We build test equipment for fan makers' laboratories. They ask us for a floor-standing positioner that holds a fan and moves air-speed probes through its stream, for air-delivery tests to IEC 60879 and GB 13380.

1. Twenty a year, at a middle price.
2. Fans: blades 200 to 600 mm across, up to 15 kg, centre of gravity up to 350 mm above the foot, foot up to 400 mm across. Wall fans come on a mounting board.
3. Hubs sit 250 to 700 mm above the foot and are tested at 1,200 mm above the floor. Tall fans, with hubs up to 950 mm, are tested at 1,450 mm.
4. Powered aiming of the fan: ±12° up and down, ±40° sideways, with fine shifts of 120 mm across the stream and 80 mm along it.
5. Readings three blade diameters from the blades (600 to 1,800 mm), from the fan's axis out to 750 mm on both sides.
6. Both sides of the field swept within 10 s; a probe within 2 mm of its commanded place.
7. It carries our vane probes: ring 108 mm outside, 44 mm deep, handle 18 mm in diameter, 4 to 20 mA.
8. As little structure as possible in the stream, and no guards round it. People stay outside while a test runs.
9. Nothing may sink or swing when power fails. A 20 N push on a raised probe must bend nothing for good.
10. Clear floor 3.5 by 2.8 m; 180 kg at most, since some rooms have raised floors.
11. Drivers and controller stand in our cabinet outside the room. Cables to the fan's side come through a 40 mm floor opening. The fan needs an earthed supply of up to 250 V.
12. We are a general machine shop with saws, a laser cutter, mills and lathes. There is no money for moulds or dies, and two fitters assemble each machine.

# The design

**What the tests ask of the machine**

The fan's foot must stand between 500 mm (1,200 - 700, or 1,450 - 950) and 950 mm (1,200 - 250) above the floor. The fan weighs 147 N. With its arm and stage I allow 600 N on the lift. The probes are light, so their axes are ruled by reach, speed and free play.

**Keeping the stream clear**

1. **Two separate machines.** A traverse carries the probes and a lift carries the fan, so nothing joins them through the stream. A portal over the stream would need its crossbeam above 1,450 mm and two legs beside the field. A low bridge, with its beams 100 to 140 mm above the floor, puts only two thin poles up there, with the probes and their leads.

2. **Two probes, one for each side.** One probe would cover 1,500 mm in 10 s, which is 900 rpm on a 10 mm lead. A 16 mm screw with a 13 mm core, 1.6 m long and hinged at its ends, whirls near 610 rpm. Two probes need only 75 mm/s each; I give them 100. Their rings stop 6 mm apart, with centres 57 mm from the middle. For the axis itself, the stage shifts the fan sideways.

3. **Probes ahead of their poles.** Each ring stands 60 mm upstream of its pole and 90 mm to the side, out of the pole's wake.

**Moving the probes**

4. **One drive end for three axes.** Bridge and carriages share the 16 x 10 ball screw, two 7001 bearings, jaw coupling and 60 mm servo flange. A belt would also reach, but needs tensioning and a second set of parts. The bridge servo gives 1.27 x 2π x 0.9 / 0.01 = 718 N, the carriage servos 362 N. That is ample for a carriage of about 4 kg.

5. **Supported round rails.** They are screwed to the profile along their whole length, so a 40 mm profile bends little: with both probes 750 mm out, the carriages' 39 N each lean the raised heads about 0.5 mm outward. The floor rails stand 1,160 mm apart and the beams overhang them, which keeps the frame at 1,200 mm wide. Each carriage has two blocks on each rail, 100 mm apart. The beams' rails run 40 mm onto the end beams; if they ended with the beams, the outermost blocks would run 35 mm off them.

6. **Telescopic poles.** A 22 mm tube slides 300 mm out of a 36 mm one, on a Tr10 x 2 screw that locks itself. A 20 N push bends the inner tube most at the collar, 852 mm below the raised head: 17 N m / 564 mm³ = 30 MPa. The price is free play. With 0.14 mm at the piston and 0.08 mm at the collar, 94 mm apart over their outer ends, the raised head can sway about ±1.0 mm.

**Lifting the fan from behind**

7. **A cantilevered arm on two columns.** The stage is 288 mm high, so a telescopic column under it would close to 212 mm and have to extend 450 mm, with at least three moving sections. Columns behind the fan have no such limit. Each is a 40 x 80 profile with a rail on both narrow faces.

8. **Eight blocks share the moment.** With the stage fully forward, the moment is 600 N x 0.525 m = 315 N m. Ties between the saddle plates make front and rear blocks work together: 315 / 0.155 / 4 = 508 N on each. The arm's two sides are 8 x 68 mm with 38 mm windows. At the last window before the saddle they see 600 N x 0.385 m = 231 N m, and 231 N m / 10,200 mm³ = 23 MPa.

9. **A hung ball screw with a brake.** 600 N on a 5 mm lead needs 0.53 N m. The stepper gives 3.6 N m, so its driver is limited to 1,200 N at the nut. The 4 N m brake faces at most 0.48 N m.

10. **A base under the load.** The base plate reaches 78 mm further forward than the platen's centre at its foremost. Six holes take anchors.

**Aiming it**

11. **Two crossed slides, then tilt, then yaw.** The slides travel ±70 mm across and 100 mm along. Two posts end the lower slide's travel early, so that the vices clear the column's top plate.

12. **A cradle on curved guides.** Its axis lies 20 mm above the platen. A plain hinge 30 mm above the tilt unit's base would lie 138 mm below the platen's top, and the fan's moment at 12° would be 14.9 instead of 10.1 N m. At the 15.5° switch it is 147 x 0.33 x sin 15.5° = 13 N m. The motor gives 0.4 x 200 x 0.4 = 32 N m.

13. **Worms for tilt and yaw.** A lead angle of 3.9° holds without power if friction exceeds tan 3.9° = 0.07; greased steel on bronze has about 0.1 at rest. The pole screws, at 4.0°, hold likewise. Both axes use the same worm, with 200:1 on the tilt and 90:1 on the yaw. A crossed-roller ring carries the platen.

14. **A 500 mm platen.** Two vices on its rim hold a wall fan's board and come off for large feet. Four slots take a strap or clamps.

**Cables**

15. A large chain feeds the bridge and two small ones feed the carriages. Each probe lead is coiled beside its pole. The stage's leads run through a conduit from the arm to the floor opening, and clamps grip those that move. The traverse ends in one heavy-duty connector.

**Making it, at twenty a year**

- Frame, beams and columns: sawn 6063 profile, drilled and tapped in jigs where it takes screws directly. Those under rails have solid corners for the rail screws.
- Flat plates: mostly laser-cut, with fits and threads finished on the mill. Where the thickness sets the height of a ball screw or nut, both faces are milled. The arm's and stage's plates are 6061, the base plate is steel.
- Bearing and nut housings: milled 6061 blocks, mostly shaped for two set-ups.
- Poles: stock tube, honed or ground, with acetal pistons and collars.
- Worms: turned C45. Sector and wheel: bronze, hobbed without a throat and run in with their worms. Their contact is narrower than a throated gear's.
- Bought: rails, blocks, curved guides, ball screws, bearings, couplings, motors, chains, switches, vices and fasteners.

**Assembly and service**

1. Slide the nuts into the profiles, square the frame and fit its rails.
2. Build the bridge aside and run it on. Fit its tail support, screw, fixed support, coupling and motor.
3. Fit the carriages and their drives the same way, then the poles and probes. Here the tail supports go on before the carriages, whose plates would cover them.
4. Bolt the columns to the foot and the foot to the base. Fit rails and blocks, lower in the screw set, then add saddle, arm, hanger, top plate and motor.
5. Stack slides, tilt, yaw and platen.
6. Lay the cables and set the switches.

Each servo comes off by four screws and a coupling clamp. Knobs turn the stage by hand.

**Check against the brief**

- Volume: suits the processes; no moulds or dies, but hobbing, honing and grinding go to outside shops. Price: not costed. Two fitters: met, as the heaviest piece is the 25 kg base plate.
- IEC 60879 and GB 13380: only the brief's distances and heights are checked here; the rest is to be compared with both standards.
- Fan size: met, with 400 mm feet on a 500 mm platen. Fan weight: met by drives and brake, to be checked for the lift's blocks (see below). The vices must come off for 400 mm feet, and a tilted fan must be strapped.
- Hub heights: met. The platen runs from 391 to 1,008 mm, the probes from 1,200 to 1,500 mm.
- Aiming: met, ±15.5° and ±46° at the switches, with about 130 and 90 mm of shift between them. The hub swings as it tilts, and bridge and lift must follow.
- Distance: met for a level fan, 581 to 1,988 mm with blades 87 mm ahead of the platen's centre. A small fan on a tall stand, tilted back 12°, gets no nearer than about 650 mm with its hub 700 mm up, or 700 mm with it 950 mm up: missed there. For these fans the traverse must stand 150 mm nearer the lift, which brings 700 down to 550 mm and leaves room for blades less than 87 mm ahead. The bridge's servo, 107 mm high, then lies under a stage motor that hangs 287 mm below the platen's top, so the controller must keep the platen above 450 mm; these fans need 500 or more.
- Width: met, 882 mm each side. Readings within 57 mm of the axis need the fan shifted.
- Sweep: met from 57 to 750 mm on both sides, about 7 s at full speed plus ramps. Missed if the middle is included, as shifting the fan by 57 mm at 5 mm/s takes another 11 s. Each carriage must reach 57 mm further in, so that both can sweep the same way, one leaving the axis as the other comes: 750 / 100 = 7.5 s plus ramps. That takes longer screws, small chains that stay clear of the duct over the longer travel, and a controller that keeps the rings apart.
- 2 mm accuracy: to be tested. Sway takes ±1.0 mm, and the pole's key lets the head swing about ±0.4 mm along the stream. The beams' bending adds about 0.5 mm across it.
- Probes: met; clamps hold the 18 mm handles.
- Clear stream: met downstream, where the traverse has only poles, probes and leads above 320 mm, and arm and stage stay below the fan's foot. The lift's motor stands about 500 mm behind the blades; its effect on the inlet is to be tested. There are no guards, so the room's door switch must cut drives and fan through a contactor in the cabinet.
- Power failure: met by brake, worms and pole screws. Bridge, carriages and the stage's two slides have no brake, but run level.
- 20 N push: met for the pole's tubes, at most 30 MPa where 6061 yields at about 240 MPa and 6063 at 170. To be tested for the carriages: a push across the stream puts 20 N x 1.335 m / 2 = 13 N m on each rail's blocks. A single block might get dents in its ball tracks from this; two, 100 mm apart, take 13 / 0.1 = 130 N each.
- Floor space: met, about 3.1 by 2.4 m with the chain at full reach.
- Mass: estimated at 144 to 165 kg, to be weighed.
- Cabinet, floor opening and fan supply: met. The 40 mm opening takes a 21 mm conduit and five leads of 3 to 12 mm; the fan's socket is earthed, for 250 V and 10 A.
- Block load on the lift: to be checked against the blocks' rating toward their open side.
- Bridge screw: clear of whip. It whirls between 580 and 910 rpm, depending on how firmly its bearing pair clamps it, and 100 mm/s would take 600 rpm. No target hangs on this speed, so the controller keeps the bridge to 75 mm/s, which is 450 rpm.

**To be done next**

The model that follows has neither the full sweep nor the traverse's nearer place.

1. Redraw the carriages' drives and chains for the full sweep. Release waits for this.
2. Make the push test on the first machine's carriages. Release waits for this too.
3. Try the traverse's nearer place on the first machine, with a 200 mm fan on the tallest stand, tilted back. Release waits for this too.
4. Before release, also check the lift blocks' rating, measure the probes' accuracy and go through both standards. If the blocks fall short, they must stand further apart on a taller saddle; if the probes do, piston and collar need closer fits.

design.py (build123d, millimetres) builds the pieces and their assembly, and ends with product, the parts list, where each made piece names the folder of its shop programs. Part 1 of 5:

FILE: design.py
"""Fan air-delivery test positioner: a floor traverse with two vane probes, and a lift with a four-axis fan stage."""
import math
from collections import defaultdict
from contextlib import contextmanager
from types import SimpleNamespace as Sizes

from build123d import *


# ---------------------------------------------------------------- standard parts
PITCH = {2: 0.4, 3: 0.5, 4: 0.7, 5: 0.8, 6: 1, 8: 1.25, 10: 1.5}
TAP_DRILL = {3: 2.5, 4: 3.3, 5: 4.2, 6: 5, 8: 6.8}
CLEARANCE = {2: 2.4, 3: 3.4, 4: 4.5, 5: 5.5, 6: 6.6, 8: 9}
COUNTERBORE = {3: 6.5, 4: 8, 5: 10, 6: 11, 8: 14}
CAP_HEAD = {2: (3.8, 1.5), 3: (5.5, 2.5), 4: (7, 3), 5: (8.5, 4), 6: (10, 5), 8: (13, 6)}  # ISO 4762: head, key
BUTTON_HEAD = {3: (5.7, 2), 4: (7.6, 2.5), 5: (9.5, 3), 6: (10.5, 4), 8: (14, 5)}  # ISO 7380: head, key
SUNK_HEAD = 2.24  # ISO 10642: head over thread
LEAD_IN, RING_PRESS = 0.4, 0.01
FLAT = 0.5  # depth of a shaft's flat under its set screw
SHIM = 0.5  # DIN 988; each is picked at assembly, 0.1 to 1 thick, to take up the tolerances of its stack
NUT_PLAY = 0.6  # a ball nut finds its screw's line before its flange is tightened
DOWEL = Sizes(d=4, length=12, depth=7)  # ISO 2338, half in each piece
STOP_PIN = Sizes(d=6, length=16, depth=9)  # ISO 2338, half of it stands out
PIN_FIT = 0.02  # a pin's holes are reamed so much under and over its size

PROFILE = Sizes(side=40, corner=3, slot=8.2, lip=4.3, room=20.5, room_depth=8, floor=12, depth=12.2, core=6.8, wall=2, hollow=6, hollows=30, cap=3)  # 40 series, slot 8
CAP_PEG = Sizes(length=8, tight=0.05, blade=1.5)  # of an end cap, in the profile's core
SLOT_NUT = Sizes(length=16, width=13.5, thick=4.5, neck=7.8, neck_height=3)
CORNER = Sizes(leg=78, width=38, wall=6, web=3, holes=(25, 60))
ANGLE = Sizes(leg=40, width=36, wall=6, web=3, holes=(20,))
SBR = Sizes(rod=16, height=25, base=40, flange=5, root=18.5, neck=8, rows=30, pitch=150, thread=8)  # SBR16 supported rail
BUSH = Sizes(side=45, top=45, bottom=12, bore=16.03, seal=28, mouth=22, along=30, across=32, thread=13)  # SBR16UU open block
MGN = Sizes(width=15, height=10, length=240, pitch=40, block=32, body=26.7, cap=6.2, seal=1.5, top=16, bottom=4, holes=(20, 25), thread=4, end_thread=5, sunk=4.5)  # MGN15C
NUT_1204 = Sizes(screw=12, lead=4, body=22, length=35, flange=42, flats=30, thick=8, circle=32, m=4, angles=(45, 135, 225, 315))
NUT_1610 = Sizes(screw=16, lead=10, body=28, length=57, flange=48, flats=40, thick=10, circle=38, m=5, angles=(45, 135, 225, 315))  # DIN 69051
NUT_2005 = Sizes(screw=20, lead=5, body=36, length=51, flange=58, flats=44, thick=10, circle=47, m=6, angles=(0, 45, 135, 180, 225, 315))  # DIN 69051
B688 = Sizes(bore=8, ring=10.6, d=16, width=5)
B608 = Sizes(bore=8, ring=12.5, d=22, width=7, shim=16)
B6000 = Sizes(bore=10, ring=15.1, d=26, width=8)
B7001 = Sizes(bore=12, ring=17.1, d=28, width=8, shim=20)
B6002 = B7002 = Sizes(bore=15, ring=20.4, d=32, width=9, shim=22)
RU66 = Sizes(bore=35, ring=64, d=95, width=15, inner_circle=45, outer_circle=83, screws=8, sunk=4.4)
LOCK_8 = Sizes(m=8, flats=13, nose=12, length=7)
LOCK_12 = Sizes(m=12, flats=18, nose=17, length=10)
LOCK_15 = Sizes(m=15, flats=22, nose=20, length=10)
JAW_30 = Sizes(d=30, hub=14, jaw=12, bores=(10, 14), m=3, screw=12, aside=10.5, seat=4)
JAW_40 = Sizes(d=40, hub=18, jaw=14, bores=(12, 14), m=4, screw=16, aside=13.5, seat=6)
BEAM_COUPLING = Sizes(d=25, length=30, hub=9, bores=(6, 8), screws=(5, 25), thread=9, at=13)
SERVO = Sizes(side=60, length=100, cap=20, pilot=50, spigot=3, bolts=49.5, m=5, flange=7, shaft=14, reach=30, plug=43)  # 60 flange, bolt circle 70
SHORT_SERVO = Sizes(**{**vars(SERVO), "length": 88, "plug": 66})
NEMA23 = Sizes(side=57, length=56, pilot=38.1, spigot=1.6, bolts=47.14, m=4, flange=5, shaft=8, reach=21, tail=18, flat=15, socket=46)
NEMA34 = Sizes(side=86, length=156, pilot=73, spigot=2, bolts=69.6, m=5, flange=10, shaft=14, reach=37, brake=80, brake_length=42, socket=45)
GEARMOTOR = Sizes(d=36, gearbox=28, length=84, pilot=22, spigot=2, circle=28, thread=7, shaft=8, reach=20, flat=12, socket=38)
MOTOR_SOCKET = Sizes(width=16, height=5, length=12)
WING = Sizes(m=6, length=40)
LEAD = Sizes(servo=6, encoder=5, motor=5, probe=4, coil=13, switch=3, lift=12, mains=6, earth=3.5, conduit=21.2)  # cable diameters; corrugated conduit AD 21.2, 17 inside
SWITCH = Sizes(length=28, width=12, height=7, sunk=2.5, face=10, spot=7, gap=2, ahead=5)  # senses to 4 over a spot ahead of its screw; its lead leaves behind
RELEASE = Sizes(tilt=2, yaw=3)  # a track switch opens once its target's edge is so far past the spot's middle
LUG = Sizes(d=12, bore=6.4, thick=1.5, length=22, barrel=5)
GLAND = Sizes(m=25, pitch=1.5, flats=29, thread=16, height=20, nut=5, bore=17, socket=14, leads=9)  # conduit fitting; the leads lie on a circle in its bore
SPRING_PIN = Sizes(d=3, bore=1.8, sunk=0.3)  # ISO 8752
SLOT_CLIP = Sizes(length=20, width=14, thick=1.5, leg=0.7, barb=0.3, nose=1.2)
CLIP = Sizes(grips=LEAD.lift, squeeze=0.3, wall=3, width=10, stand=15, foot=3, screw=16)  # grips: across its lead or bundle
LEAD_CLIP = Sizes(**{**vars(CLIP), "grips": LEAD.switch})
LOOM_CLIP = Sizes(**{**vars(CLIP), "grips": 12, "stand": 28, "x": (375, 655), "y": -86})  # four motor leads
SWITCH_LOOM_CLIP = Sizes(**{**vars(LOOM_CLIP), "grips": LEAD.earth + 2 * LEAD.switch})  # six switch leads round the earth wire

# ---------------------------------------------------------------- traverse
FRAME = Sizes(length=1740, width=1200, cross=(-580, -1160), cleats=(-290, -1450), clips=(114, 320, 526))
BRIDGE = Sizes(x=-560, length=2180, gauge=170, blocks=125, plate=15, plate_width=100, bolts=76, ties=(-720, 0, 720), core_thread=26, sunk=13)
DRIVE = Sizes(height=37, support=58, coupling=26, bolts=60, switch=104, switch_aside=-30)  # from the end member's top and outer face
SHELF = Sizes(length=112, width=80, thick=8, corner=4, dowels=32)
SUPPORT = Sizes(foot=74, foot_height=9, width=42, top=20, corner=5, root=3.5, fixed=22, tail=20, throat=22, tail_seat=14, tail_float=2)
COVER = Sizes(side=40, thick=3, hole=23, bolts=28, corner=4)
MOTOR_PLATE = Sizes(width=100, head=66, shoulder=12, top=32, bottom=75, thick=10, corner=3, bolts=56)
BUFFER = Sizes(d=28, bore=18, length=8)
HOUSING = Sizes(width=52, length=40, seat=23, under=20, ears=92, ear=10, ear_bolts=76, root=6.5, bolts=(40, 20), thread=11)
BUMPER = Sizes(behind=7, ahead=20, bore=20)  # from the rear beam's middle
SWITCH_BLOCK = Sizes(length=30, width=36, height=36, y=-552, bolt=9, switch=-10, sunk=21, corner=3)
CARRIAGE = Sizes(y=155, blocks=100, width=150, thick=10, riser=15, tab=30, corner=3, root=9)
CENTRE_SHELF = Sizes(length=280, ahead=2)  # its switches open so far ahead of the inner stops
DUCT = Sizes(width=30, height=34, wall=2, lid=1.5, leg=6, barb=0.6, grip=0.2, lip=2, pry=1.5, screws=(-900, -300, 300, 900), port=18, inlets=(692, 668))  # stock trunking
SMALL_CHAIN = Sizes(name="Small chain", width=26, height=20, wall=3, pin=6, pitch=30, links=40, radius=38, end=26, plate=26, grip=2.8, start=28, bolts=12, m=3, aside=2)
LARGE_CHAIN = Sizes(name="Large chain", width=56, height=30, wall=6, pin=10, pitch=50, links=24, radius=75, end=40, plate=44, grip=6.5, start=-1020, bolts=28, m=4)
LINK = Sizes(play=0.2, stop=50)
CHAIN_BRACKET = Sizes(width=70, leg=115, upright=48, thick=5, radius=8, link=80, bolts=34, window=(46, 26), window_y=39)
SOCKET = Sizes(x=-855, length=94, flange=120, height=43, rise=2, depth=48, thick=6, bolts=105)  # size 16B

POLE = Sizes(x=-30, ties=(118, 373), head_tie=905, stroke=300, outer=36, bore=32, seat=32.3, top=425, inner=22, wall=2, inner_top=975, screw=33, grub=415)  # heights over the carriage plate
POLE_KEY = Sizes(width=6, thick=3, back=15.7, play=0.15, screws=(60, 160, 255, 355))
CASE = Sizes(width=50, height=22, corner=4, pocket=44, pocket_depth=12, boss=22, tight=0.04, bolts=40, shoulder=2, throat=13, relief=18.5, shaft_hole=10, sunk=3.5)
POLE_GEAR = Sizes(module=1, teeth=40, width=5, backlash=0.1, bore=8, hub=18, hub_length=5.5, z=0.5, screw_z=3.6, washer=0.8)
POLE_SCREW = Sizes(d=10, lead=2, top=380, nut=22, nut_length=20)  # Tr10 x 2
PISTON = Sizes(head=25, spigot=25, play=0.14, d=18.3, tight=0.1, nut_tight=0.02, hole=11, keyway=12.5, nut_pin=(10, 8), tube_pin=(38, 5))  # pins as (height, length)
COLLAR = Sizes(d=42, height=13, play=0.08, tight=0.02, dog=3.1)
POLE_CAP = Sizes(side=30, height=46, socket=20, corner=8, play=0.05, groove=3, pin=8)
CLAMP = Sizes(d=26, thick=12, shank=14, ear_length=20, slit=6, screw=14, root=3, crown=8, thread=15)
PROBE = Sizes(z=1200, forward=60, inward=90, apart=6, d=108, bore=100, width=44, hub=16, handle=18, handle_end=140, vanes=8, spokes=3, axle=3)  # apart: with both carriages on their inner stops

# ---------------------------------------------------------------- lift
BASE = Sizes(x=697, length=700, width=460, thick=10, mat=2, margin=1, corner=4, edge=0.5, anchors=(440, 640, 840), anchor_rows=350, anchor=14)
COLUMN = Sizes(x=950, gauge=140, length=892, rail=880, core_thread=22)
END = Sizes(length=190, width=200, thick=20, corner=3, bolts=(150, 50), sunk=9, edge_screws=(54, 10), edge_x=-60)  # foot and top plate
HANGER = Sizes(length=130, width=58, thick=25, corner=8, throat=25, posts=(104, 36), post=20, post_length=69, seat=12, spigot=11.97, spigot_length=4)
LIFT_COVER = Sizes(side=46, thick=3, hole=27, bolts=33, corner=4)
LIFT_BUFFER = Sizes(d=40, bore=24, length=65, nose=34, nose_length=12)
NUT_BRACKET = Sizes(z=572, width=82, thick=20, bolts=40, thread=18)
SADDLE = Sizes(z=540, height=200, width=200, thick=10, sunk=5.5)
SADDLE_TIE = Sizes(thick=10, height=20, thread=12)
ARM = Sizes(x=350, z=560, floor=10, side=8, bottom=558, top=626, window=38, window_z=593, pitch=50, first_window=410, windows=13, blind=9,
            first_screw=385, screws=10, saddle_pitch=25, thread=13, corner=2, gland=(417, -80), gland_hole=25.5)
FLOOR_WINDOW = Sizes(d=80, x=(-92, 92, 192, 292))  # lighten the arm
GUSSET = Sizes(leg=168, tip=6, thick=10, y=70, upright=(70, 110), lying=(40, 110), thread=12)

STAGE_X = 495
SLIDE = Sizes(length=266, width=120, base=12, height=60, axis=30, gauge=82, blocks=48, travel=70, channel=46, roof=47, mount=(84, 50), end_bolts=(-43, -23, 23, 43),
              plate_height=46, shoulder=10, flag=(37, -17), lead=(131, 19), clips=80, pad=(41, 36), thread=12, sunk=6, block_sunk=19.3)
STOP_POST = Sizes(d=16, length=40, spigot=7)  # ends the lower slide's travel while the vices still clear the column's top plate
NUT_BLOCK = Sizes(width=44, under=16, bolts=32, bolt_z=-6, thread=9)
STAGE_PLATE = Sizes(thick=12, corner=2, throat=16, tail_seat=8, thread=10, sunk=4.5)
MOTOR_BRACKET = Sizes(length=50, floor=8, throat=18, circle=30, corner=4, window=6, thread=9)
STUB = Sizes(thread=9, d=6, flat=14, end=24)  # drive end of the stage's screws and worm shafts
KNOB = Sizes(d=30, length=18, gap=3, screw=8, edge=1)
WASHER = Sizes(d=12, bore=6.4, thick=1.6)
PAD = Sizes(d=10, height=3)
WORM = Sizes(module=1.5, d=22, length=30, chamfer=3.5, hub=18, hub_length=12, bore=12, shaft=11.98, pin=4, pin_seat=3.98, backlash=0.2)
TILT = Sizes(length=236, height=63, floor=12, cheek=20, radius=160, centre=188, gap=0.5, top=92, top_length=170, limit=15.5, stop=16, stop_radius=167, upper_bolt=30, floor_bolts=68, dowels=40)
TILT_SEAT = Sizes(z=10, length=132, corner=4, sunk=6.4, switch=33.5, lead_z=15.5)  # for the guides and switches, which lie over sunk screw heads
CRADLE = Sizes(channel=32, roof=60, slot=(26, 37), bolts=84, thread=14, side_holes=151, side_angles=(-15, 0, 15))
ARC_GUIDE = Sizes(radius=165, length=120, width=9, land=4, y=18, gap=0.5, roller=3, top=46, screws=(-54, -18, 18, 54), row=4, thread=10)  # curved crossed-roller guide
SECTOR = Sizes(teeth=200, width=12, length=108, gaps=12, bolts=50, thread=10, sunk=21)
YAW = Sizes(left=104, half=76, height=48, floor=8, pocket=142, relief=68, channel=28, throat=70, axis=29, lid=3, limit=46, stop=48, stop_radius=53, switch=56, lead_hole=6, lead_depth=42,
            plate_bolts=(-98, -55), plate_rows=(12, 40), plate_bottom=4, head_right=-47, tail_right=45, tail_bolt=38, thread=10, head_dowels=26, tail_dowels=(50, 20), side_screw=(67, 18),
            lid_bolts=((-98, -45), (-98, 45), (69, -69), (69, 69)))
WHEEL = Sizes(teeth=90, width=10, hub=58, hub_height=1, spigot=34.97, spigot_length=5, bore=28, limit_hole=20, limit_radius=53)
TABLE = Sizes(d=180, z=53, thick=17, hub=58, spigot=27.97, spigot_length=8, sunk=6, circle=150, screws=6, thread=11)
PLATEN = Sizes(d=500, thick=6, slots=4, slot=9, slot_radii=(110, 215))
BOARD = Sizes(x=535, y=-80, length=170, width=32, thick=1.6, corner=2, bolts=(160, 54), rows=22, hole=3.2, spacer=7, trunk=-67, plugs=range(-40, 66, 15))
VICES = ((-52, 45), (38, -40))  # place on the rim, swivel of the head
VICE = Sizes(radius=233, swivel=12, spindle=58)
FAN = Sizes(x=-20, base=290, base_height=44, neck=55, hub=342, motor=116, guard=370, rim=-67, back=-15, front=-124, vents=24, wires=48, wire=1.8)
PLUG = Sizes(d=26, length=75, y=-10, z=760)
OUTLET = Sizes(x=312, y=-45, d=50, bore=40, height=4)
EARTH = Sizes(frame=-725, bridge=750, base=(880, 140), arm=((720, -88), (665, 84)), platen=(105, 50))  # places of the earth lugs, the platen's as radius and angle
MAINS = Sizes(x=985, y=180, bolts=100, plug=36)

# ---------------------------------------------------------------- worked out
HALF = PROFILE.side / 2
SIDE_LENGTH = FRAME.length - 2 * PROFILE.side
SIDE_Y = FRAME.width / 2 - HALF
CROSS_LENGTH = FRAME.width - 2 * PROFILE.side
BRIDGE_WIDTH = BRIDGE.gauge + PROFILE.side
BEAM_LENGTH = BRIDGE.length - 4 * PROFILE.side
Y_RAIL_LENGTH = BEAM_LENGTH + 2 * PROFILE.side  # runs onto the beam ends, for the carriages' outer blocks
BEAM_Z = PROFILE.side + BUSH.top + BRIDGE.plate
BEAM_TOP = BEAM_Z + PROFILE.side
CARRIAGE_Z = BEAM_TOP + BUSH.top + CARRIAGE.riser
POLE_Z = CARRIAGE_Z + CARRIAGE.thick
DUCT_X = (BRIDGE_WIDTH + DUCT.width) / 2
CHAIN_X = DUCT_X + SMALL_CHAIN.aside
DUCT_TOP = POLE_Z - 2 * SMALL_CHAIN.radius  # a chain's ends lie one bend diameter apart
DUCT_Z = DUCT_TOP - DUCT.height / 2
CHAIN_TOP = CHAIN_BRACKET.thick + 2 * LARGE_CHAIN.radius
SUPPORT_DROP = DRIVE.height - SHELF.thick
BUFFER_FACE = DRIVE.support + SUPPORT.fixed + BUFFER.length
X_NUT = -BRIDGE.x - BRIDGE.gauge / 2
X_TAIL = FRAME.length - HALF - SUPPORT.tail / 2
Y_NUT = BRIDGE.length / 2 - CARRIAGE.y
TAIL_BEARING = SUPPORT.tail - SUPPORT.tail_seat + SUPPORT.tail_float
NUT_FACE = HOUSING.length / 2 + NUT_1610.thick
Y_INWARD = CARRIAGE.y - PROBE.inward - (PROBE.d + PROBE.apart) / 2
Y_TAIL = Y_NUT - NUT_FACE + NUT_1610.length + Y_INWARD + BUFFER.length
Y_SWITCH = CARRIAGE.y - HOUSING.length / 2 - Y_INWARD + CENTRE_SHELF.ahead
X_RANGE = (X_NUT + BRIDGE.gauge + BUMPER.behind + BUFFER.length - X_TAIL, X_NUT - NUT_FACE - BUFFER_FACE)
Y_RANGE = (-Y_INWARD, Y_NUT - NUT_FACE - BUFFER_FACE)
GEAR_CENTRES = POLE_GEAR.module * POLE_GEAR.teeth
GEAR_PHASE = 90 / POLE_GEAR.teeth
GEAR_Z = POLE_GEAR.z + POLE_GEAR.hub_length + POLE_GEAR.width / 2
PISTON_Z = CASE.height + CASE.boss
POLE_BEARING_Z = CASE.pocket_depth + CASE.shoulder
POLE_SEAT_Z = POLE_BEARING_Z + B688.width + 1
COLLAR_SLEEVE = POLE.top - PISTON_Z - PISTON.head - POLE.stroke
INNER_TUBE_D = POLE.inner - COLLAR.play
CAP_Z = POLE.inner_top - POLE_CAP.socket
FOOT_TOP = BASE.thick + END.thick
COLUMN_TOP = FOOT_TOP + COLUMN.length
HANGER_TOP = COLUMN_TOP - HANGER.post_length
LIFT_COUPLING_Z = COLUMN_TOP + END.thick - NEMA34.reach - JAW_40.jaw / 2
SADDLE_X = PROFILE.side + BUSH.top
ARM_ROOT = COLUMN.x - SADDLE_X - SADDLE.thick
LIFT_NUT_Z = NUT_BRACKET.z - NUT_2005.thick
LIFT_RANGE = (FOOT_TOP + LIFT_BUFFER.length - LIFT_NUT_Z, HANGER_TOP - HANGER.thick - LIFT_BUFFER.length - LIFT_NUT_Z - NUT_2005.length)
TIE_Y, TIE_Z = (NUT_BRACKET.width - SADDLE_TIE.thick) / 2, SADDLE.z + SADDLE.height - BUSH.side / 2
LIFT_SWITCHES = (NUT_BRACKET.z + LIFT_RANGE[0] + SWITCH.ahead - SWITCH.face, TIE_Z + SADDLE_TIE.height / 2 + LIFT_RANGE[1] - SWITCH.ahead - SWITCH.face)
FLAG_SPACER = SLIDE.roof - SLIDE.base - SWITCH.height - SWITCH.gap - 6  # over the head of an M6 screw, which the slide's switch senses
STAGE_Z = ARM.z + ARM.floor
TILT_Z = STAGE_Z + 2 * SLIDE.height
YAW_Z = TILT_Z + TILT.top
PLATEN_Z = YAW_Z + TABLE.z + TABLE.thick
PLATEN_TOP = PLATEN_Z + PLATEN.thick
CHEEK_Y = SLIDE.width / 2 - TILT.cheek
WORM_HELIX = math.degrees(math.asin(WORM.module / WORM.d))
WORM_LEAD = math.pi * WORM.module / math.cos(math.radians(WORM_HELIX))
SECTOR_CIRCLE, WHEEL_CIRCLE = (round(gear.teeth * WORM_LEAD / math.pi, 1) for gear in (SECTOR, WHEEL))
WORM_PIN_Z = (WORM.length + WORM.hub_length) / 2
TILT_AXIS = TILT.centre - (SECTOR_CIRCLE + WORM.d) / 2
YAW_WORM_X = -(WHEEL_CIRCLE + WORM.d) / 2
WHEEL_TOP = YAW.axis + WHEEL.width / 2
YAW_DECK = YAW.axis - YAW.channel / 2
FIXED_RAIL_Y = (ARC_GUIDE.y, ARC_GUIDE.y + ARC_GUIDE.width)
MOVING_RAIL_Y = tuple(y + ARC_GUIDE.width + ARC_GUIDE.gap for y in FIXED_RAIL_Y)
RAIL_RADIUS = ARC_GUIDE.radius + ARC_GUIDE.land
TILT_SPOT = round(RAIL_RADIUS * math.sin(math.asin(ARC_GUIDE.length / 2 / RAIL_RADIUS) - math.radians(TILT.limit)) + RELEASE.tilt, 1)
TILT_PIN_ANGLE = TILT.stop + math.degrees(math.asin((ARC_GUIDE.length + STOP_PIN.d) / 2 / TILT.stop_radius))
YAW_SPOT = math.hypot(YAW.switch, SWITCH.face)
YAW_HOLE_LAG = math.acos((YAW_SPOT ** 2 + WHEEL.limit_radius ** 2 - (WHEEL.limit_hole / 2 - RELEASE.yaw) ** 2) / (2 * YAW_SPOT * WHEEL.limit_radius))
YAW_HOLE_ANGLE = math.degrees(math.atan2(YAW.switch, -SWITCH.face) - YAW_HOLE_LAG) - YAW.limit
YAW_PIN_ANGLE = YAW.stop + 2 * math.degrees(math.asin(STOP_PIN.d / 2 / YAW.stop_radius))

# ---------------------------------------------------------------- features
WAYS = {"+X": (1, 0, 0), "-X": (-1, 0, 0), "+Y": (0, 1, 0), "-Y": (0, -1, 0), "+Z": (0, 0, 1), "-Z": (0, 0, -1)}
SIDES = (-1, 1)
CUT = Mode.SUBTRACT


def facing(sign, axis):
    return ("+" if sign > 0 else "-") + axis


def on(face, level, spots=((0, 0),), along=None):
    """Places on a face, their z pointing out of it; a spot gives the other two coordinates."""
    k = "XYZ".index(face[1])
    return [Location(Plane((*spot[:k], level, *spot[k:]), x_dir=WAYS.get(along), z_dir=WAYS[face])) for spot in spots]


def on_both(axis, level, spots=((0, 0),), along=None):
    return [place for s in SIDES for place in on(facing(s, axis), s * level, spots, along)]


def grid(a, b, centre=(0, 0)):
    """The corners of a rectangle; two spots if one side is 0."""
    return sorted({(centre[0] + i * a / 2, centre[1] + j * b / 2) for i in SIDES for j in SIDES})


def polar(r, angle, centre=(0, 0)):
    return centre[0] + r * math.cos(math.radians(angle)), centre[1] + r * math.sin(math.radians(angle))


def circle(d, count, start=0):
    return [polar(d / 2, start + 360 * k / count) for k in range(count)]


def both_sides(spots):
    return [(a, s * b) for s in SIDES for a, b in spots]


def mirrored(points):
    """An outline from its right half."""
    return [*points, *((-x, *rest) for x, *rest in reversed(points) if x)]


def block(x, y, z, corner=0, mode=Mode.ADD):
    """An extruded rectangle; each size is (from, to), or a length about 0."""
    (x0, x1), (y0, y1), (z0, z1) = (sorted(v) if isinstance(v, tuple) else (-v / 2, v / 2) for v in (x, y, z))
    with BuildSketch(Plane.XY.offset(z0)) as outline:
        with Locations(((x0 + x1) / 2, (y0 + y1) / 2)):
            RectangleRounded(x1 - x0, y1 - y0, corner) if corner else Rectangle(x1 - x0, y1 - y0)
    extrude(outline.sketch, z1 - z0, mode=mode)


def prism(points, start, end, plane=Plane.XY, mode=Mode.ADD):
    """An extruded outline; a third number at a point rounds that corner."""
    with BuildSketch(plane.offset(start)) as outline:
        with BuildLine():
            Polyline([p[:2] for p in points], close=True)
        make_face()
        for x, y, radius in (p for p in points if len(p) == 3):
            fillet(outline.vertices().sort_by_distance((x, y, 0))[0], radius)
    extrude(outline.sketch, end - start, dir=plane.z_dir, mode=mode)


def boss(d, start, end, places=((0, 0),), mode=Mode.ADD):
    with Locations(*places), Locations((0, 0, (start + end) / 2)):
        Cylinder(d / 2, abs(end - start), mode=mode)


def spun(points, mode=Mode.ADD):
    """An outline of (radius, z), revolved about Z; a third number at a point rounds that corner."""
    with BuildSketch(Plane.XZ) as outline:
        with BuildLine():
            Polyline([p[:2] for p in points], close=True)
        make_face()
        for r, z, radius in (p for p in points if len(p) == 3):
            fillet(outline.vertices().sort_by_distance((r, z, 0))[0], radius)
    revolve(outline.sketch, Axis.Z, mode=mode)


def turned(start, steps, bore=0, edge=0):
    """Steps of (diameter, the z where it ends), with both ends chamfered."""
    points, z = [], start
    for d, end in steps:
        points += [(d / 2, z), (d / 2, end)]
        z = end
    if edge:
        first, last = points[0][0], points[-1][0]
        points = [(first - edge, start), (first, start + edge), *points[1:-1], (last, z - edge), (last - edge, z)]
    spun([(bore / 2, start), *points, (bore / 2, z)])


def hole(places, d, depth, kind="drill"):
    """A hole into each place. Kinds: drill, pointed (with the drill's point), tap, ream, counterbore, countersink, seat (bored H7). Reamed holes and seats have a lead-in."""
    with Locations(*places), Locations((0, 0, -depth / 2)):
        if kind == "countersink":
            Cone(d / 2 - depth, d / 2, depth, mode=CUT)
        else:
            Cylinder(d / 2, depth, mode=CUT)
    if kind == "pointed":
        with Locations(*places), Locations((0, 0, -depth - 0.15 * d)):
            Cone(0, d / 2, 0.3 * d, mode=CUT)
    if kind in ("ream", "seat"):
        hole(places, d + 2 * LEAD_IN, LEAD_IN, "countersink")


def pin_seat(places, pin=DOWEL, depth=0):
    hole(places, pin.d - PIN_FIT, depth or pin.depth, "ream")


def dowel_hole(places, depth=DOWEL.depth):
    hole(places, DOWEL.d + PIN_FIT, depth, "ream")


def clear(places, m, depth, sunk=0):
    hole(places, CLEARANCE[m], depth)
    if sunk:
        hole(places, COUNTERBORE[m], sunk, "counterbore")


def tapped(places, m, depth, through=False, core="drill"):
    hole(places, m, depth, "tap")
    if not through:
        hole(places, TAP_DRILL[m], depth + 2.5 * PITCH[m], core)


def shaft_flat(d, start, end):
    """Toward +Y."""
    block(d, (d / 2 - FLAT, d), (start, end), mode=CUT)


def tooth_gaps(module, teeth, width, backlash, helix=0, gaps=None, first=0):
    """Cuts 20 degree involute gaps about Z through a blank that is centred on z = 0; the first lies at the angle given."""
    pitch, pressure = module * teeth / 2 / math.cos(math.radians(helix)), math.radians(20)

    def flank(r):
        roll = math.acos(min(1, pitch * math.cos(pressure) / r))
        half = (math.pi * module / 2 + backlash) / (2 * pitch) + math.tan(roll) - roll - math.tan(pressure) + pressure
        return polar(r, math.degrees(half))

    side = [flank(pitch + k * module) for k in (-1.25, 0, 1.1)]
    other = [(x, -y) for x, y in side]
    with BuildSketch() as gap:
        with BuildLine():
            ThreePointArc(*side)
            Line(side[2], other[2])
            ThreePointArc(*other)
            Line(other[0], side[0])
        make_face()
    twist = math.degrees(width / 2 * math.tan(math.radians(helix)) / pitch)
    cutter = loft([Pos(0, 0, s * width / 2) * Rot(0, 0, s * twist) * gap.sketch.face() for s in SIDES], mode=Mode.PRIVATE)
    with Locations(*[Rot(0, 0, first + 360 * k / teeth) for k in gaps or range(teeth)]):
        add(cutter, mode=CUT)


# ---------------------------------------------------------------- hole patterns
def rail_holes(length):
    count = int(length // SBR.pitch) + (length % SBR.pitch > SBR.base)
    return [spot for k in range(count) for spot in grid(0, SBR.rows, ((k - (count - 1) / 2) * SBR.pitch, 0))]


def flange_holes(nut):
    return [polar(nut.circle / 2, angle) for angle in nut.angles]


def motor_holes(motor):
    return grid(motor.bolts, motor.bolts)


BUSH_HOLES = grid(BUSH.along, BUSH.across)
BRIDGE_BUSH_HOLES = [spot for centre in grid(BRIDGE.blocks, 0) for spot in grid(BUSH.along, BUSH.across, centre)]
BRIDGE_SLOT_HOLES = grid(BRIDGE.gauge, BRIDGE.bolts)
CARRIAGE_BUSH_HOLES = [spot for centre in grid(BRIDGE.gauge, CARRIAGE.blocks) for spot in grid(BUSH.across, BUSH.along, centre)]
CARRIAGE_CHAIN_HOLES = grid(0, SMALL_CHAIN.bolts, (CHAIN_X, 0))
DUCT_CHAIN_HOLES = [spot for s in SIDES for spot in grid(0, SMALL_CHAIN.bolts, (SMALL_CHAIN.aside, s * SMALL_CHAIN.start))]
CASE_HOLES = grid(GEAR_CENTRES + CASE.bolts, CASE.bolts, (GEAR_CENTRES / 2, 0))
GEARMOTOR_HOLES = circle(GEARMOTOR.circle, 4, 45)
MOTOR_PLATE_HOLES = grid(MOTOR_PLATE.bolts, 0, (0, -DRIVE.height - HALF))
SHELF_TOP_DOWELS = on("+Z", SHELF.thick, grid(0, SHELF.dowels, (-DRIVE.support - SUPPORT.fixed / 2, 0)))
SHELF_END_DOWELS = on("+X", 0, grid(SHELF.dowels, 0, (0, SHELF.thick / 2)))
FLOOR_BRACKET_HOLES, BRIDGE_BRACKET_HOLES = (grid(CHAIN_BRACKET.bolts, 0, (0, z)) for z in (HALF, CHAIN_TOP - BEAM_Z - HALF))
POLE_KEY_HOLES = [(0, z) for z in POLE_KEY.screws]
CAP_PINS = on_both("Y", POLE_CAP.side / 2, [(0, POLE_CAP.socket / 2)])
NUT_PIN = on("+X", (POLE.bore - PISTON.play) / 2, [(0, PISTON.nut_pin[0])])
TUBE_PINS = on_both("Y", INNER_TUBE_D / 2, [(0, PISTON.tube_pin[0])])
ANCHOR_HOLES = [spot for x in BASE.anchors for spot in grid(0, BASE.anchor_rows, (x - BASE.x, 0))]
CORE_HOLES = grid(PROFILE.side, COLUMN.gauge)
EDGE_SCREWS = on("-Y", -END.width / 2, grid(*END.edge_screws, (END.edge_x, END.thick / 2)))
SADDLE_BUSHES = grid(COLUMN.gauge, SADDLE.height - BUSH.side, (0, SADDLE.height / 2))
SADDLE_BUSH_HOLES = [spot for centre in SADDLE_BUSHES for spot in grid(BUSH.across, BUSH.along, centre)]
SADDLE_BRACKET_HOLES = grid(NUT_BRACKET.bolts, 0, (0, NUT_BRACKET.z + NUT_BRACKET.thick / 2 - SADDLE.z))
SADDLE_TIE_HOLES = grid(2 * TIE_Y, 0, (0, TIE_Z - SADDLE.z))
SADDLE_GUSSET_HOLES = [(s * GUSSET.y, STAGE_Z + z - SADDLE.z) for s in SIDES for z in GUSSET.upright]
SADDLE_ROWS = [ARM.window_z + k * ARM.saddle_pitch for k in (-1, 0, 1)]
FLOOR_SCREWS = [(ARM.first_screw + k * ARM.pitch, ARM.z + ARM.floor / 2) for k in range(ARM.screws)]
ARM_SCREWS = FLOOR_SCREWS + [(COLUMN.x + s * (SADDLE_X + SADDLE.thick / 2), z) for s in SIDES for z in SADDLE_ROWS]
FLOOR_GUSSET_HOLES = [(ARM_ROOT - x - STAGE_X, s * GUSSET.y) for s in SIDES for x in GUSSET.lying]
BOARD_HOLES = [spot for apart in BOARD.bolts for spot in grid(apart, BOARD.rows)]
FLOOR_BOARD_HOLES = [(x + BOARD.x - STAGE_X, y + BOARD.y) for x, y in BOARD_HOLES]
MGN_HOLES = [(MGN.pitch * (k + 0.5) - MGN.length / 2, 0) for k in range(MGN.length // MGN.pitch)]
MGN_END_HOLES = grid(MGN.holes[1], 0, (0, MGN.top / 2))
SLIDE_RAIL_HOLES = [(x, s * SLIDE.gauge / 2) for s in SIDES for x, _ in MGN_HOLES]
SLIDE_BLOCK_HOLES = [spot for centre in grid(SLIDE.blocks, SLIDE.gauge) for spot in grid(*MGN.holes, centre)]
SLIDE_NUT_HOLES = grid(0, NUT_BLOCK.bolts, (-NUT_BLOCK.bolt_z, 0))
SLIDE_SWITCHES = {stop: (stop + math.copysign(SLIDE.flag[0], stop), SLIDE.flag[1] + SWITCH.face) for stop in (-SLIDE.travel, SLIDE.travel - STOP_POST.length, SLIDE.travel)}
SLIDE_FLAGS = grid(2 * SLIDE.flag[0], 0, (0, SLIDE.flag[1]))
SLIDE_PADS = grid(2 * SLIDE.pad[0], 0, (0, SLIDE.pad[1]))
SLIDE_CLIP_SCREWS = on("+Y", SLIDE.width / 2, grid(SLIDE.clips, 0, (0, SLIDE.base / 2)), "-Z")
SLIDE_END_HOLES = [(y, SLIDE.base / 2) for y in SLIDE.end_bolts]
BRACKET_HOLES = circle(MOTOR_BRACKET.circle, 4, 45)
TILT_FLOOR_HOLES = grid(TILT.floor_bolts, 0, (0, TILT.floor / 2))
TILT_DOWELS = grid(TILT.dowels, 0, (0, TILT.floor / 2))
TILT_SWITCHES = [(SWITCH.face - s * TILT_SPOT, s * TILT_SEAT.switch) for s in SIDES]
TILT_PINS = on("+Z", 0, [polar(TILT.stop_radius, s * TILT_PIN_ANGLE - 90) for s in SIDES])
CHEEK_ROWS = (TILT.floor / 2, TILT.upper_bolt)
TILT_CHEEK_HOLES = [(s * (CHEEK_Y + TILT.cheek / 2), z) for s in SIDES for z in CHEEK_ROWS]
FIXED_RAIL_HOLES = [(x, FIXED_RAIL_Y[0] + ARC_GUIDE.row) for x in ARC_GUIDE.screws]
MOVING_RAIL_HOLES = [(x, MOVING_RAIL_Y[1] - ARC_GUIDE.row) for x in ARC_GUIDE.screws]
PRELOAD_HOLES = [polar(CRADLE.side_holes, angle - 90) for angle in CRADLE.side_angles]
YAW_HEAD_HOLES = [(x, z) for x in YAW.plate_bolts for z in YAW.plate_rows]
YAW_TAIL_HOLES = [*YAW_HEAD_HOLES, (YAW.tail_bolt, YAW.plate_rows[0])]
YAW_HEAD_DOWELS = [(x, YAW.head_dowels) for x in YAW.plate_bolts]
YAW_TAIL_DOWELS = grid(YAW.tail_dowels[0], 0, (0, YAW.tail_dowels[1]))
YAW_DOWELS = on("+Y", YAW.half, YAW_HEAD_DOWELS) + on("-Y", -YAW.half, YAW_TAIL_DOWELS)
YAW_SWITCHES = grid(0, 2 * YAW.switch)
YAW_PINS = on("+Z", YAW_DECK, [polar(YAW.stop_radius, 180 + s * YAW_PIN_ANGLE) for s in SIDES])
RING_INNER_HOLES = circle(RU66.inner_circle, RU66.screws)
WHEEL_HOLES = RING_INNER_HOLES[::RU66.screws // 2]
TABLE_HOLES = [spot for spot in RING_INNER_HOLES if spot not in WHEEL_HOLES]
RING_OUTER_HOLES = circle(RU66.outer_circle, RU66.screws, 180 / RU66.screws)
PLATEN_HOLES = circle(TABLE.circle, TABLE.screws)


# ---------------------------------------------------------------- profiles
def profile(length, cells=1, heavy=False):
    """Slotted profile along X, one or two cells wide; the heavy kind has solid corners, which take a rail's screws."""
    p = PROFILE
    centres = grid((cells - 1) * p.side, 0)
    slot = mirrored([(p.floor / 2, HALF - p.depth), (p.room / 2, HALF - p.room_depth), (p.room / 2, HALF - p.lip), (p.slot / 2, HALF - p.lip), (p.slot / 2, HALF)])
    with BuildSketch(Plane.YZ) as section:
        RectangleRounded(cells * p.side, p.side, p.corner)
        with Locations(*[Location(c, turn) for c in centres for turn in (0, 180)], Location(centres[0], 90), Location(centres[-1], -90)):
            Polygon(*slot, align=None, mode=CUT)
        with Locations(*centres):
            Circle(p.core / 2, mode=CUT)
        if not heavy:
            with Locations(*grid((cells - 1) * p.side + p.hollows, p.hollows)):
                Rectangle(p.hollow, p.hollow, mode=CUT)
        if cells > 1:
            waist = HALF - p.room / 2 - p.wall
            upper = [(p.depth, p.floor / 2), (waist, p.room / 2), (waist, HALF - p.wall)]
            Polygon(*mirrored([(x, -y) for x, y in reversed(upper)] + upper), align=None, mode=CUT)
    extrude(section.sketch, length / 2, both=True)


def make_side_member():
    with BuildPart() as member:
        profile(SIDE_LENGTH, heavy=True)
        tapped(on("+Z", HALF, rail_holes(SIDE_LENGTH)), 5, SBR.thread, core="pointed")  # SBR16 rail
    return member.part


def make_end_member():
    with BuildPart() as member:
        profile(FRAME.width - 2 * PROFILE.cap)
    return member.part


def make_cross_member():
    with BuildPart() as member:
        profile(CROSS_LENGTH)
    return member.part


def make_beam_member():
    with BuildPart() as member:
        profile(BEAM_LENGTH, heavy=True)
        tapped(on("+Z", HALF, rail_holes(BEAM_LENGTH)), 5, SBR.thread, core="pointed")  # SBR16 rail
        clear(on("+Y", HALF, [(x, 0) for x in BRIDGE.ties]), 8, PROFILE.side, BRIDGE.sunk)
        tapped(on_both("X", BEAM_LENGTH / 2), 8, BRIDGE.core_thread, through=True)
    return member.part


def make_beam_end():
    with BuildPart() as member:
        profile(BRIDGE_WIDTH - 2 * PROFILE.cap, cells=2)
        clear(on("+Y", PROFILE.side, grid(BRIDGE.gauge, 0)), 8, 2 * PROFILE.side, BRIDGE.sunk)
    return member.part


def make_beam_tie():
    length = BRIDGE.gauge - PROFILE.side
    with BuildPart() as member:
        profile(length)
        tapped(on_both("X", length / 2), 8, BRIDGE.core_thread, through=True)
    return member.part


def make_column():
    with BuildPart() as column:
        profile(COLUMN.length, cells=2, heavy=True)
        tapped(on_both("Y", PROFILE.side, rail_holes(COLUMN.rail)), 5, SBR.thread, core="pointed")  # SBR16 rails
        tapped(on_both("X", COLUMN.length / 2, grid(PROFILE.side, 0)), 8, COLUMN.core_thread, through=True)
    return column.part


def make_duct():
    """Along Y, open toward +X; a lip on each wall catches the lid."""
    d = DUCT
    mouth, inside = d.width / 2 - d.lid, d.height - 2 * d.wall
    with BuildPart() as duct:
        block((-d.width / 2, mouth), BRIDGE.length, d.height)
        block((d.wall - d.width / 2, mouth - d.lip), BRIDGE.length, inside, mode=CUT)
        block((0, mouth), BRIDGE.length, inside - 2 * (d.barb + d.grip), mode=CUT)
        clear(on("-X", -d.width / 2, [(y, BEAM_Z + HALF - DUCT_Z) for y in d.screws]), 6, d.wall)
        clear(on("+Z", d.height / 2, DUCT_CHAIN_HOLES), SMALL_CHAIN.m, d.wall)
        hole(on("+Z", d.height / 2), d.port, d.wall)
        hole(on("-Z", -d.height / 2, [(0, y) for y in d.inlets]), d.port, d.wall)
    return duct.part


def make_duct_lid():
    """Its legs spring against the duct's lips; the barbs have 45 degree backs, and the lower edge stands out for a finger."""
    d = DUCT
    leg = d.height / 2 - d.wall - d.barb
    half = [(d.lid, d.height / 2), (0, d.height / 2), (0, leg), (-d.lip, leg), (-d.lip - d.barb, leg + d.barb), (-d.leg, leg - 2 * d.grip), (-d.leg, leg - d.lid), (0, leg - d.lid)]
    with BuildPart() as lid:
        prism(half + [(x, -z) for x, z in reversed(half)], -BRIDGE.length / 2, BRIDGE.length / 2, Plane.XZ)
        block((0, d.lid), BRIDGE.length, (-d.height / 2 - d.pry, 0))
    return lid.part


# ---------------------------------------------------------------- screw drives of bridge and carriages: Z along the screw, Y up
def make_motor_plate():
    p = MOTOR_PLATE
    right = [(p.width / 2, -p.bottom, p.corner), (p.width / 2, -DRIVE.height, p.corner), (p.head / 2, -p.shoulder, p.corner), (p.head / 2, p.top, p.corner)]
    with BuildPart() as plate:
        prism(mirrored(right), 0, p.thick)
        hole(on("+Z", p.thick), SERVO.pilot, p.thick, "seat")  # 60 servo flange
        tapped(on("+Z", p.thick, motor_holes(SERVO)), SERVO.m, p.thick, through=True)
        clear(on("+Z", p.thick, MOTOR_PLATE_HOLES), 6, p.thick)
        dowel_hole(on("+Z", p.thick, grid(SHELF.dowels, 0, (0, SHELF.thick / 2 - DRIVE.height))), p.thick)
    return plate.part


def support(thick):
    s = SUPPORT
    foot = s.foot_height - SUPPORT_DROP
    right = [(s.foot / 2, -SUPPORT_DROP), (s.foot / 2, foot), (s.width / 2, foot, s.root), (s.width / 2, s.top, s.corner)]
    prism(mirrored(right), -thick, 0)
    hole(on("+Z", 0), s.throat, thick)
    clear(on("-Y", -SUPPORT_DROP, grid(DRIVE.bolts, 0, (0, -thick / 2))), 6, s.foot_height)


def make_fixed_support():
    with BuildPart() as part:
        support(SUPPORT.fixed)
        hole(on("+Z", 0), B7001.d, 2 * B7001.width + SHIM, "seat")  # two 7001 bearings
        tapped(on("+Z", 0, grid(COVER.bolts, COVER.bolts)), 3, 8)
        dowel_hole(on("-Y", -SUPPORT_DROP, grid(SHELF.dowels, 0, (0, -SUPPORT.fixed / 2))))
    return part.part


def make_tail_support():
    with BuildPart() as part:
        support(SUPPORT.tail)
        hole(on("+Z", 0), B6000.d, SUPPORT.tail_seat, "seat")  # 6000 bearing, floating
    return part.part


def bearing_cover(c):
    with BuildPart() as cover:
        block(c.side, c.side, (0, c.thick), c.corner)
        hole(on("+Z", c.thick), c.hole, c.thick)
        clear(on("+Z", c.thick, grid(c.bolts, c.bolts)), 3, c.thick)
    return cover.part


def make_bearing_cover():
    return bearing_cover(COVER)


def make_drive_shelf():
    """Lies on the end member, whose outer face is x = 0. Its dowels put the fixed support and the motor plate on one axis."""
    s = SHELF
    with BuildPart() as shelf:
        block((-s.length, 0), s.width, (0, s.thick), s.corner)
        clear(on("+Z", s.thick, grid(0, DRIVE.bolts, (-HALF, 0))), 6, s.thick)
        tapped(on("+Z", s.thick, grid(0, DRIVE.bolts, (-DRIVE.support - SUPPORT.fixed / 2, 0))), 6, s.thick, through=True)
        tapped(on("+Z", s.thick, [(-DRIVE.switch, DRIVE.switch_aside)]), 3, s.thick, through=True)
        pin_seat(SHELF_TOP_DOWELS, depth=s.thick)
        pin_seat(SHELF_END_DOWELS)
    return shelf.part


def make_centre_shelf():
    s = SHELF
    with BuildPart() as shelf:
        block(s.width, CENTRE_SHELF.length, (0, s.thick), s.corner)
        clear(on("+Z", s.thick, grid(DRIVE.bolts, 0)), 6, s.thick)
        tapped(on("+Z", s.thick, grid(DRIVE.bolts, BRIDGE.length - 2 * Y_TAIL - SUPPORT.tail)), 6, s.thick, through=True)
        tapped(on("+Z", s.thick, grid(0, 2 * Y_SWITCH, (DRIVE.switch_aside, 0))), 3, s.thick, through=True)
    return shelf.part


def make_tail_pad():
    with BuildPart() as pad:
        block(PROFILE.side - 2 * PROFILE.corner, SHELF.width, (0, SHELF.thick), SHELF.corner)
        clear(on("+Z", SHELF.thick, grid(0, DRIVE.bolts)), 6, SHELF.thick)
    return pad.part


def nut_seat(nut, length, thread):
    hole(on("+Z", length / 2), nut.body + NUT_PLAY, length, "seat")
    tapped(on("+Z", length / 2, flange_holes(nut)), nut.m, thread)


def eared_block(start, end):
    """Hangs by two ears from the slot under a beam."""
    h = HOUSING
    prism(mirrored([(h.width / 2, -h.under), (h.width / 2, h.seat - h.ear, h.root), (h.ears / 2, h.seat - h.ear), (h.ears / 2, h.seat)]), start, end)
    clear(on("+Y", h.seat, grid(h.ear_bolts, 0)), 6, h.ear)


def make_bridge_nut_housing():
    with BuildPart() as housing:
        eared_block(-HOUSING.length / 2, HOUSING.length / 2)
        nut_seat(NUT_1610, HOUSING.length, HOUSING.thread)  # SFU1610 nut
    return housing.part


def make_bridge_bumper():
    with BuildPart() as bumper:
        eared_block(-BUMPER.behind, BUMPER.ahead)
        hole(on("+Z", BUMPER.ahead), BUMPER.bore, BUMPER.behind + BUMPER.ahead)
    return bumper.part


def make_carriage_nut_housing():
    h = HOUSING
    with BuildPart() as housing:
        block(h.width, (-h.under, h.seat), h.length)
        nut_seat(NUT_1610, h.length, h.thread)  # SFU1610 nut
        tapped(on("+Y", h.seat, grid(*h.bolts)), 5, h.thread)
    return housing.part


# ---------------------------------------------------------------- bridge and carriages
def make_bridge_plate():
    t = BRIDGE.plate
    with BuildPart() as plate:
        block(BRIDGE_WIDTH, BRIDGE.plate_width, (0, t), CARRIAGE.corner)
        clear(on("+Z", t, BRIDGE_BUSH_HOLES), 5, t, SADDLE.sunk)  # SBR16UU blocks
        clear(on("+Z", t, BRIDGE_SLOT_HOLES), 6, t)
    return plate.part


def make_switch_block():
    s = SWITCH_BLOCK
    with BuildPart() as part:
        block(s.length, s.width, (0, s.height), s.corner)
        clear(on("+Z", s.height, [(0, s.bolt)]), 6, s.height, s.sunk)
        tapped(on("+Z", s.height, [(0, s.switch)]), 3, 8)
    return part.part


def make_riser():
    with BuildPart() as riser:
        block(BUSH.side, BUSH.side, (0, CARRIAGE.riser))
        clear(on("+Z", CARRIAGE.riser, BUSH_HOLES), 5, CARRIAGE.riser)  # SBR16UU block
    return riser.part


def make_carriage_plate():
    c = CARRIAGE
    end, tab = (BRIDGE.gauge + BUSH.side) / 2, DUCT_X + DUCT.width / 2
    far = [(tab, c.tab / 2, c.corner), (end, c.tab / 2, c.root), (end, c.width / 2, c.corner), (-end, c.width / 2, c.corner)]
    with BuildPart() as plate:
        prism(far + [(x, -y, r) for x, y, r in reversed(far)], 0, c.thick)
        clear(on("+Z", c.thick, CARRIAGE_BUSH_HOLES + grid(*HOUSING.bolts)), 5, c.thick, SADDLE.sunk)
        tapped(on("+Z", c.thick, [(x + POLE.x, y) for x, y in CASE_HOLES]), 4, c.thick, through=True)
        tapped(on("+Z", c.thick, CARRIAGE_CHAIN_HOLES), SMALL_CHAIN.m, c.thick, through=True)
    return plate.part


def make_chain_bracket():
    """The upright stands on y = 0; the leg takes the large chain lengthwise or across."""
    b = CHAIN_BRACKET
    with BuildPart() as bracket:
        prism([(0, 0, b.radius + b.thick), (b.leg, 0), (b.leg, b.thick), (b.thick, b.thick, b.radius), (b.thick, b.upright), (0, b.upright)], -b.width / 2, b.width / 2, Plane.YZ)
        block(b.window[0], (b.window_y - b.window[1] / 2, b.window_y + b.window[1] / 2), (0, b.thick), b.radius, CUT)  # cable way
        clear(on("-Y", 0, FLOOR_BRACKET_HOLES + BRIDGE_BRACKET_HOLES), 6, b.thick)
        tapped(on("+Z", b.thick, grid(LARGE_CHAIN.bolts, 0, (0, b.link)) + grid(0, LARGE_CHAIN.bolts, (0, b.link))), LARGE_CHAIN.m, b.thick, through=True)
    return bracket.part


# ---------------------------------------------------------------- poles
def make_gear_case():
    c, motor = CASE, (GEAR_CENTRES, 0)
    with BuildPart() as case:
        block((-c.width / 2, GEAR_CENTRES + c.width / 2), c.width, (0, c.height), c.corner)
        boss(POLE.seat + c.tight, c.height, PISTON_Z)
        boss(c.pocket, 0, c.pocket_depth, mode=CUT)
        boss(c.pocket, 0, c.pocket_depth, [motor], CUT)
        hole(on("+Z", PISTON_Z), c.throat, PISTON_Z - c.pocket_depth)
        hole(on("+Z", PISTON_Z), c.relief, PISTON_Z - POLE_SEAT_Z, "counterbore")
        hole(on("+Z", POLE_SEAT_Z), B688.d - RING_PRESS, POLE_SEAT_Z - POLE_BEARING_Z, "seat")  # 688 bearing
        hole(on("+Z", c.height, [motor]), c.shaft_hole, c.height - c.pocket_depth)
        hole(on("+Z", c.height, [motor]), GEARMOTOR.pilot, GEARMOTOR.spigot + 0.5, "seat")
        clear(on("+Z", c.height, CASE_HOLES), 4, c.height)
        keyholes = on("+Y", c.width / 2, [(0, POLE_GEAR.screw_z)]) + on("-Y", -c.width / 2, [(GEAR_CENTRES, POLE_GEAR.screw_z)])
        clear(keyholes, 3, (c.width - c.pocket) / 2 + 0.5)  # for the gears' set screws
        clear(on("-Z", c.pocket_depth, [(x + GEAR_CENTRES, y) for x, y in GEARMOTOR_HOLES]), 3, c.height - c.pocket_depth, c.sunk)
        tapped(on_both("Y", (POLE.seat + c.tight) / 2, [(0, POLE.screw)]), 4, (POLE.seat - c.relief) / 2 + 0.5, through=True)
    return case.part


def make_pole_gear():
    g = POLE_GEAR
    with BuildPart() as gear:
        turned(g.z - GEAR_Z, [(g.hub, -g.width / 2), (g.module * (g.teeth + 2), g.width / 2)])
        hole(on("-Z", g.z - GEAR_Z), g.bore, g.hub_length + g.width, "ream")
        tapped([Rot(0, 0, -GEAR_PHASE) * place for place in on("+Y", g.hub / 2, [(0, g.screw_z - GEAR_Z)])], 3, (g.hub - g.bore) / 2 + 1, through=True)
        tooth_gaps(g.module, g.teeth, g.width, g.backlash)
    return gear.part


def make_outer_tube():
    """Stock round tube, honed to H7 for the piston."""
    wall = (POLE.outer - POLE.bore) / 2 + 0.5
    with BuildPart() as tube:
        turned(CASE.height, [(POLE.outer, POLE.top)], POLE.bore)
        hole(on("-Z", CASE.height), POLE.seat, CASE.boss + 1, "seat")
        clear(on_both("Y", POLE.outer / 2, [(0, POLE.screw)]), 4, wall)
        clear(on("-X", -POLE.outer / 2, POLE_KEY_HOLES), 3, wall)
        tapped(on_both("Y", POLE.outer / 2, [(0, POLE.grub)]), 3, wall, through=True)
    return tube.part


def make_pole_key():
    """Lies along the outer tube's bore and keeps the piston from turning."""
    k = POLE_KEY
    with BuildPart() as key:
        block((-k.back, k.thick - k.back), k.width, (PISTON_Z + 1, POLE.top - COLLAR_SLEEVE - 1))
        tapped(on("-X", -k.back, POLE_KEY_HOLES), 3, k.thick, through=True)
    return key.part

def make_inner_tube():
    """Stock round tube, ground centreless to h7 for the collar and the cap."""
    with BuildPart() as tube:
        turned(PISTON_Z + PISTON.head, [(INNER_TUBE_D, POLE.inner_top)], POLE.inner - 2 * POLE.wall)
        hole(on("-Z", PISTON_Z + PISTON.head), PISTON.d, PISTON.spigot + 1, "ream")
        hole([Pos(0, 0, PISTON_Z) * place for place in TUBE_PINS], SPRING_PIN.d, POLE.wall + 0.5)
        hole(on_both("Y", INNER_TUBE_D / 2, [(0, CAP_Z + POLE_CAP.socket / 2)]), SPRING_PIN.d, POLE.wall + 0.5)
    return tube.part


def make_piston():
    p = PISTON
    with BuildPart() as piston:
        turned(0, [(POLE.bore - p.play, p.head), (p.d + p.tight, p.head + p.spigot)], edge=LEAD_IN)
        hole(on("-Z", 0), p.hole, p.head + p.spigot)
        hole(on("-Z", 0), POLE_SCREW.nut - p.nut_tight, POLE_SCREW.nut_length, "seat")
        hole(NUT_PIN, SPRING_PIN.d, p.nut_pin[1])
        hole(on_both("Y", (p.d + p.tight) / 2, [(0, p.tube_pin[0])]), SPRING_PIN.d, p.tube_pin[1])
        block((-POLE.bore, -p.keyway), POLE_KEY.width + POLE_KEY.play, (0, p.head), mode=CUT)
    return piston.part


def make_collar():
    c = COLLAR
    with BuildPart() as collar:
        turned(-COLLAR_SLEEVE, [(POLE.bore + c.tight, 0), (c.d, c.height)], edge=1)
        hole(on("-Z", -COLLAR_SLEEVE), POLE.inner, COLLAR_SLEEVE + c.height, "ream")
        hole(on_both("Y", (POLE.bore + c.tight) / 2, [(0, POLE.grub - POLE.top)]), c.dog, (POLE.bore - POLE.inner) / 2 + 0.5)
    return collar.part


def make_pole_cap():
    """Pinned to the tube; its groove holds the probe clamp level, pointing in or out."""
    c, z, half = POLE_CAP, PROBE.z - POLE_Z - CAP_Z, (CLAMP.shank + POLE_CAP.play) / 2
    wall = (c.side - POLE.inner) / 2 + 0.5
    with BuildPart() as cap:
        block(c.side, c.side, (0, c.height), c.corner)
        block((c.side / 2 - c.groove, c.side), c.side, (z - half, z + half), mode=CUT)
        hole(on("-Z", 0), POLE.inner, c.socket, "seat")
        hole(CAP_PINS, SPRING_PIN.d, wall)
        clear(on("-X", -c.side / 2, [(0, z)]), 6, c.side - c.groove)
        tapped(on("-X", -c.side / 2, [(0, c.socket / 2)]), 4, wall, through=True)
    return cap.part


def make_probe_clamp():
    c, shank = CLAMP, PROBE.forward - POLE_CAP.side / 2 + POLE_CAP.groove
    with BuildPart() as clamp:
        prism([(-shank, -c.shank / 2), (-c.d / 2, -c.shank / 2, c.root), (-c.d / 2, -c.ear_length, c.root), (c.d / 2, -c.ear_length, c.root), (c.d / 2, c.d / 2, c.crown),
               (-c.shank / 2, c.d / 2, c.crown), (-c.d / 2, c.shank / 2, c.crown), (-shank, c.shank / 2)], -c.thick / 2, c.thick / 2)
        block(c.slit, (-c.ear_length, 0), c.thick, mode=CUT)
        boss(PROBE.handle, -c.thick / 2, c.thick / 2, mode=CUT)
        clear(on("+X", c.d / 2, [(-c.screw, 0)]), 4, (c.d - c.slit) / 2)
        tapped(on("-X", -c.d / 2, [(-c.screw, 0)]), 4, (c.d - c.slit) / 2, through=True)
        tapped(on("-X", -shank), 6, c.thread)
    return clamp.part


# ---------------------------------------------------------------- lift
def make_base_plate():
    with BuildPart() as plate:
        block(BASE.length, BASE.width, (0, BASE.thick), BASE.corner)
        chamfer(plate.edges().filter_by(Plane.XY), BASE.edge)
        tapped(on("+Z", BASE.thick, grid(*END.bolts, (COLUMN.x - BASE.x, 0))), 8, BASE.thick, through=True)
        hole(on("+Z", BASE.thick, ANCHOR_HOLES), BASE.anchor, BASE.thick)
        tapped(on("+Z", BASE.thick, [(EARTH.base[0] - BASE.x, EARTH.base[1])]), 6, BASE.thick, through=True)
        tapped(on("+Z", BASE.thick, grid(MAINS.bolts, 0, (MAINS.x - BASE.x, MAINS.y))), 4, BASE.thick, through=True)
    return plate.part
